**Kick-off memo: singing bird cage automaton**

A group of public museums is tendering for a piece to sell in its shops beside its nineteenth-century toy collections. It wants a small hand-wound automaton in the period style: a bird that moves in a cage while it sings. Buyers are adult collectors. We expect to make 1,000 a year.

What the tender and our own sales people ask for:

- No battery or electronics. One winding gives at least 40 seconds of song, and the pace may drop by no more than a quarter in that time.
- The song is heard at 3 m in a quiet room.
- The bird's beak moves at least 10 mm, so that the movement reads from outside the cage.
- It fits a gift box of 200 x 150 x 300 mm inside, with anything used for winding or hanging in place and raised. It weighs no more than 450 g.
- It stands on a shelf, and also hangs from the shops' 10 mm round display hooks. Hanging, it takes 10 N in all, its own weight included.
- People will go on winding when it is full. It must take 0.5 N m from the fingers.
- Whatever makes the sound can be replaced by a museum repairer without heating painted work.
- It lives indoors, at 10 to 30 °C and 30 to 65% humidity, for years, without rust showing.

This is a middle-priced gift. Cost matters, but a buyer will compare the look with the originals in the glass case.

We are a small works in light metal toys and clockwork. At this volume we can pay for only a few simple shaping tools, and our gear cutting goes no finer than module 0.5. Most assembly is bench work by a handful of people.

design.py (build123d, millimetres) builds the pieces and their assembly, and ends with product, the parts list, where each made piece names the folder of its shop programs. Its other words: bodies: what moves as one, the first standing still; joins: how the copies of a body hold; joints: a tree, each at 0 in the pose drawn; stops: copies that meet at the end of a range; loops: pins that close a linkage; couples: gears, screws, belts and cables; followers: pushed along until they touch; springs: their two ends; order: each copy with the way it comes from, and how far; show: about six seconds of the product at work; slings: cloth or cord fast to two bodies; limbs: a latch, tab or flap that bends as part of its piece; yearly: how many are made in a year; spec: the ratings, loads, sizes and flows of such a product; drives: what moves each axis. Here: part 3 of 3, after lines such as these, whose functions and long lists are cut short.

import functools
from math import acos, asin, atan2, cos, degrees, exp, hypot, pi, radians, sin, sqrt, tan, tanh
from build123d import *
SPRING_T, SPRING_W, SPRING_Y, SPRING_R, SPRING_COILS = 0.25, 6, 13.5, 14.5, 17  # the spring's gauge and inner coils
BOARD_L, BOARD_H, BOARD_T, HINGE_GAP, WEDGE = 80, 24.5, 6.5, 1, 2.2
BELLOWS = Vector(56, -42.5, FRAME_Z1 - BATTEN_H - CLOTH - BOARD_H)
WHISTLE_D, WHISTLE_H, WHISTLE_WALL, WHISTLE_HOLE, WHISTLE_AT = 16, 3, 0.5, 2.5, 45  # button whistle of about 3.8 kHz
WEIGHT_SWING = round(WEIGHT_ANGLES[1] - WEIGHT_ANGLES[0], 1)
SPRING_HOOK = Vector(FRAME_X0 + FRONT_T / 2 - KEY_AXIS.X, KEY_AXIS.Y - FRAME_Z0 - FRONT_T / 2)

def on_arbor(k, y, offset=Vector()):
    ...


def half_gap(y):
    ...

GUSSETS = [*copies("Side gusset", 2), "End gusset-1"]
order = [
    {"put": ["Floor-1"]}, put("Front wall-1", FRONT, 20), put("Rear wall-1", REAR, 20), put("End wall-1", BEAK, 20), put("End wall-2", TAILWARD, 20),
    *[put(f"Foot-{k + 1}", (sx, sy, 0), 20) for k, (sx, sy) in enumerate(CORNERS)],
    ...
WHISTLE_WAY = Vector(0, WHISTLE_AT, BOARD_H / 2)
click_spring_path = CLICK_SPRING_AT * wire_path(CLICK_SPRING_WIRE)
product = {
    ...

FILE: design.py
    "springs": [
        {"copy": "Mainspring-1", "from": ["frame", list(on_arbor(0, SPRING_Y + SPRING_W / 2, Vector(SPRING_HOOK.X, -SPRING_HOOK.Y)))], "to": ["winding arbor", list(on_arbor(0, SPRING_Y + SPRING_W / 2))]},
        {"copy": "Click spring-1", "from": ["great wheel", list(click_spring_path @ 0)], "to": ["click", list(click_spring_path @ 1)]},
    ],
    # Nothing is electric. The spring gives 10.6 N mm a turn. The governor's weights, of 1.7 g on 0.3 N/mm, reach the drum at 1180 rpm,
    # and hold the bellows between 260 strokes a minute at nine turns and 230 at two, whether it leaks or not. At 35 degrees a second
    # the bird rocks 45 times a minute and the bellows makes 237 strokes of 4 cm3 at 300 Pa, which sound both out and in.
    "drives": [{"joint": "spring drive", "by": ["Mainspring-1", "Great wheel-1"], "rated": 0.06, "peak": 0.095, "speed": 35}],
    "slings": [[skin, "frame", "moving board"] for skin in GUSSETS],
    "order": order,
    "show": [
        {"move": {"key": 186}, "seconds": 1}, {"move": {"key": 182}, "seconds": 0.2},
        {"move": {"spring drive": 6, "weight 1": WEIGHT_SWING, "weight 2": WEIGHT_SWING}, "seconds": 0.3, "steady": True},
        {"move": {"spring drive": 160}, "seconds": 4.5, "steady": True},
    ],
    "spec": {
        "size": [172, None, 250],
        "grams": 375,
        "loads": [{"joint": "key", "newton_metres": 0.5}],  # fingers that go on winding against the full spring
        "flows": [{"of": "air", "bar": 0.01, "in": list(BELLOWS + WHISTLE_WAY), "out": list(BELLOWS + WHISTLE_WAY + Vector(half_gap(WHISTLE_AT) + BOARD_T, 0, 0)), "bore": WHISTLE_HOLE}],
    },
}
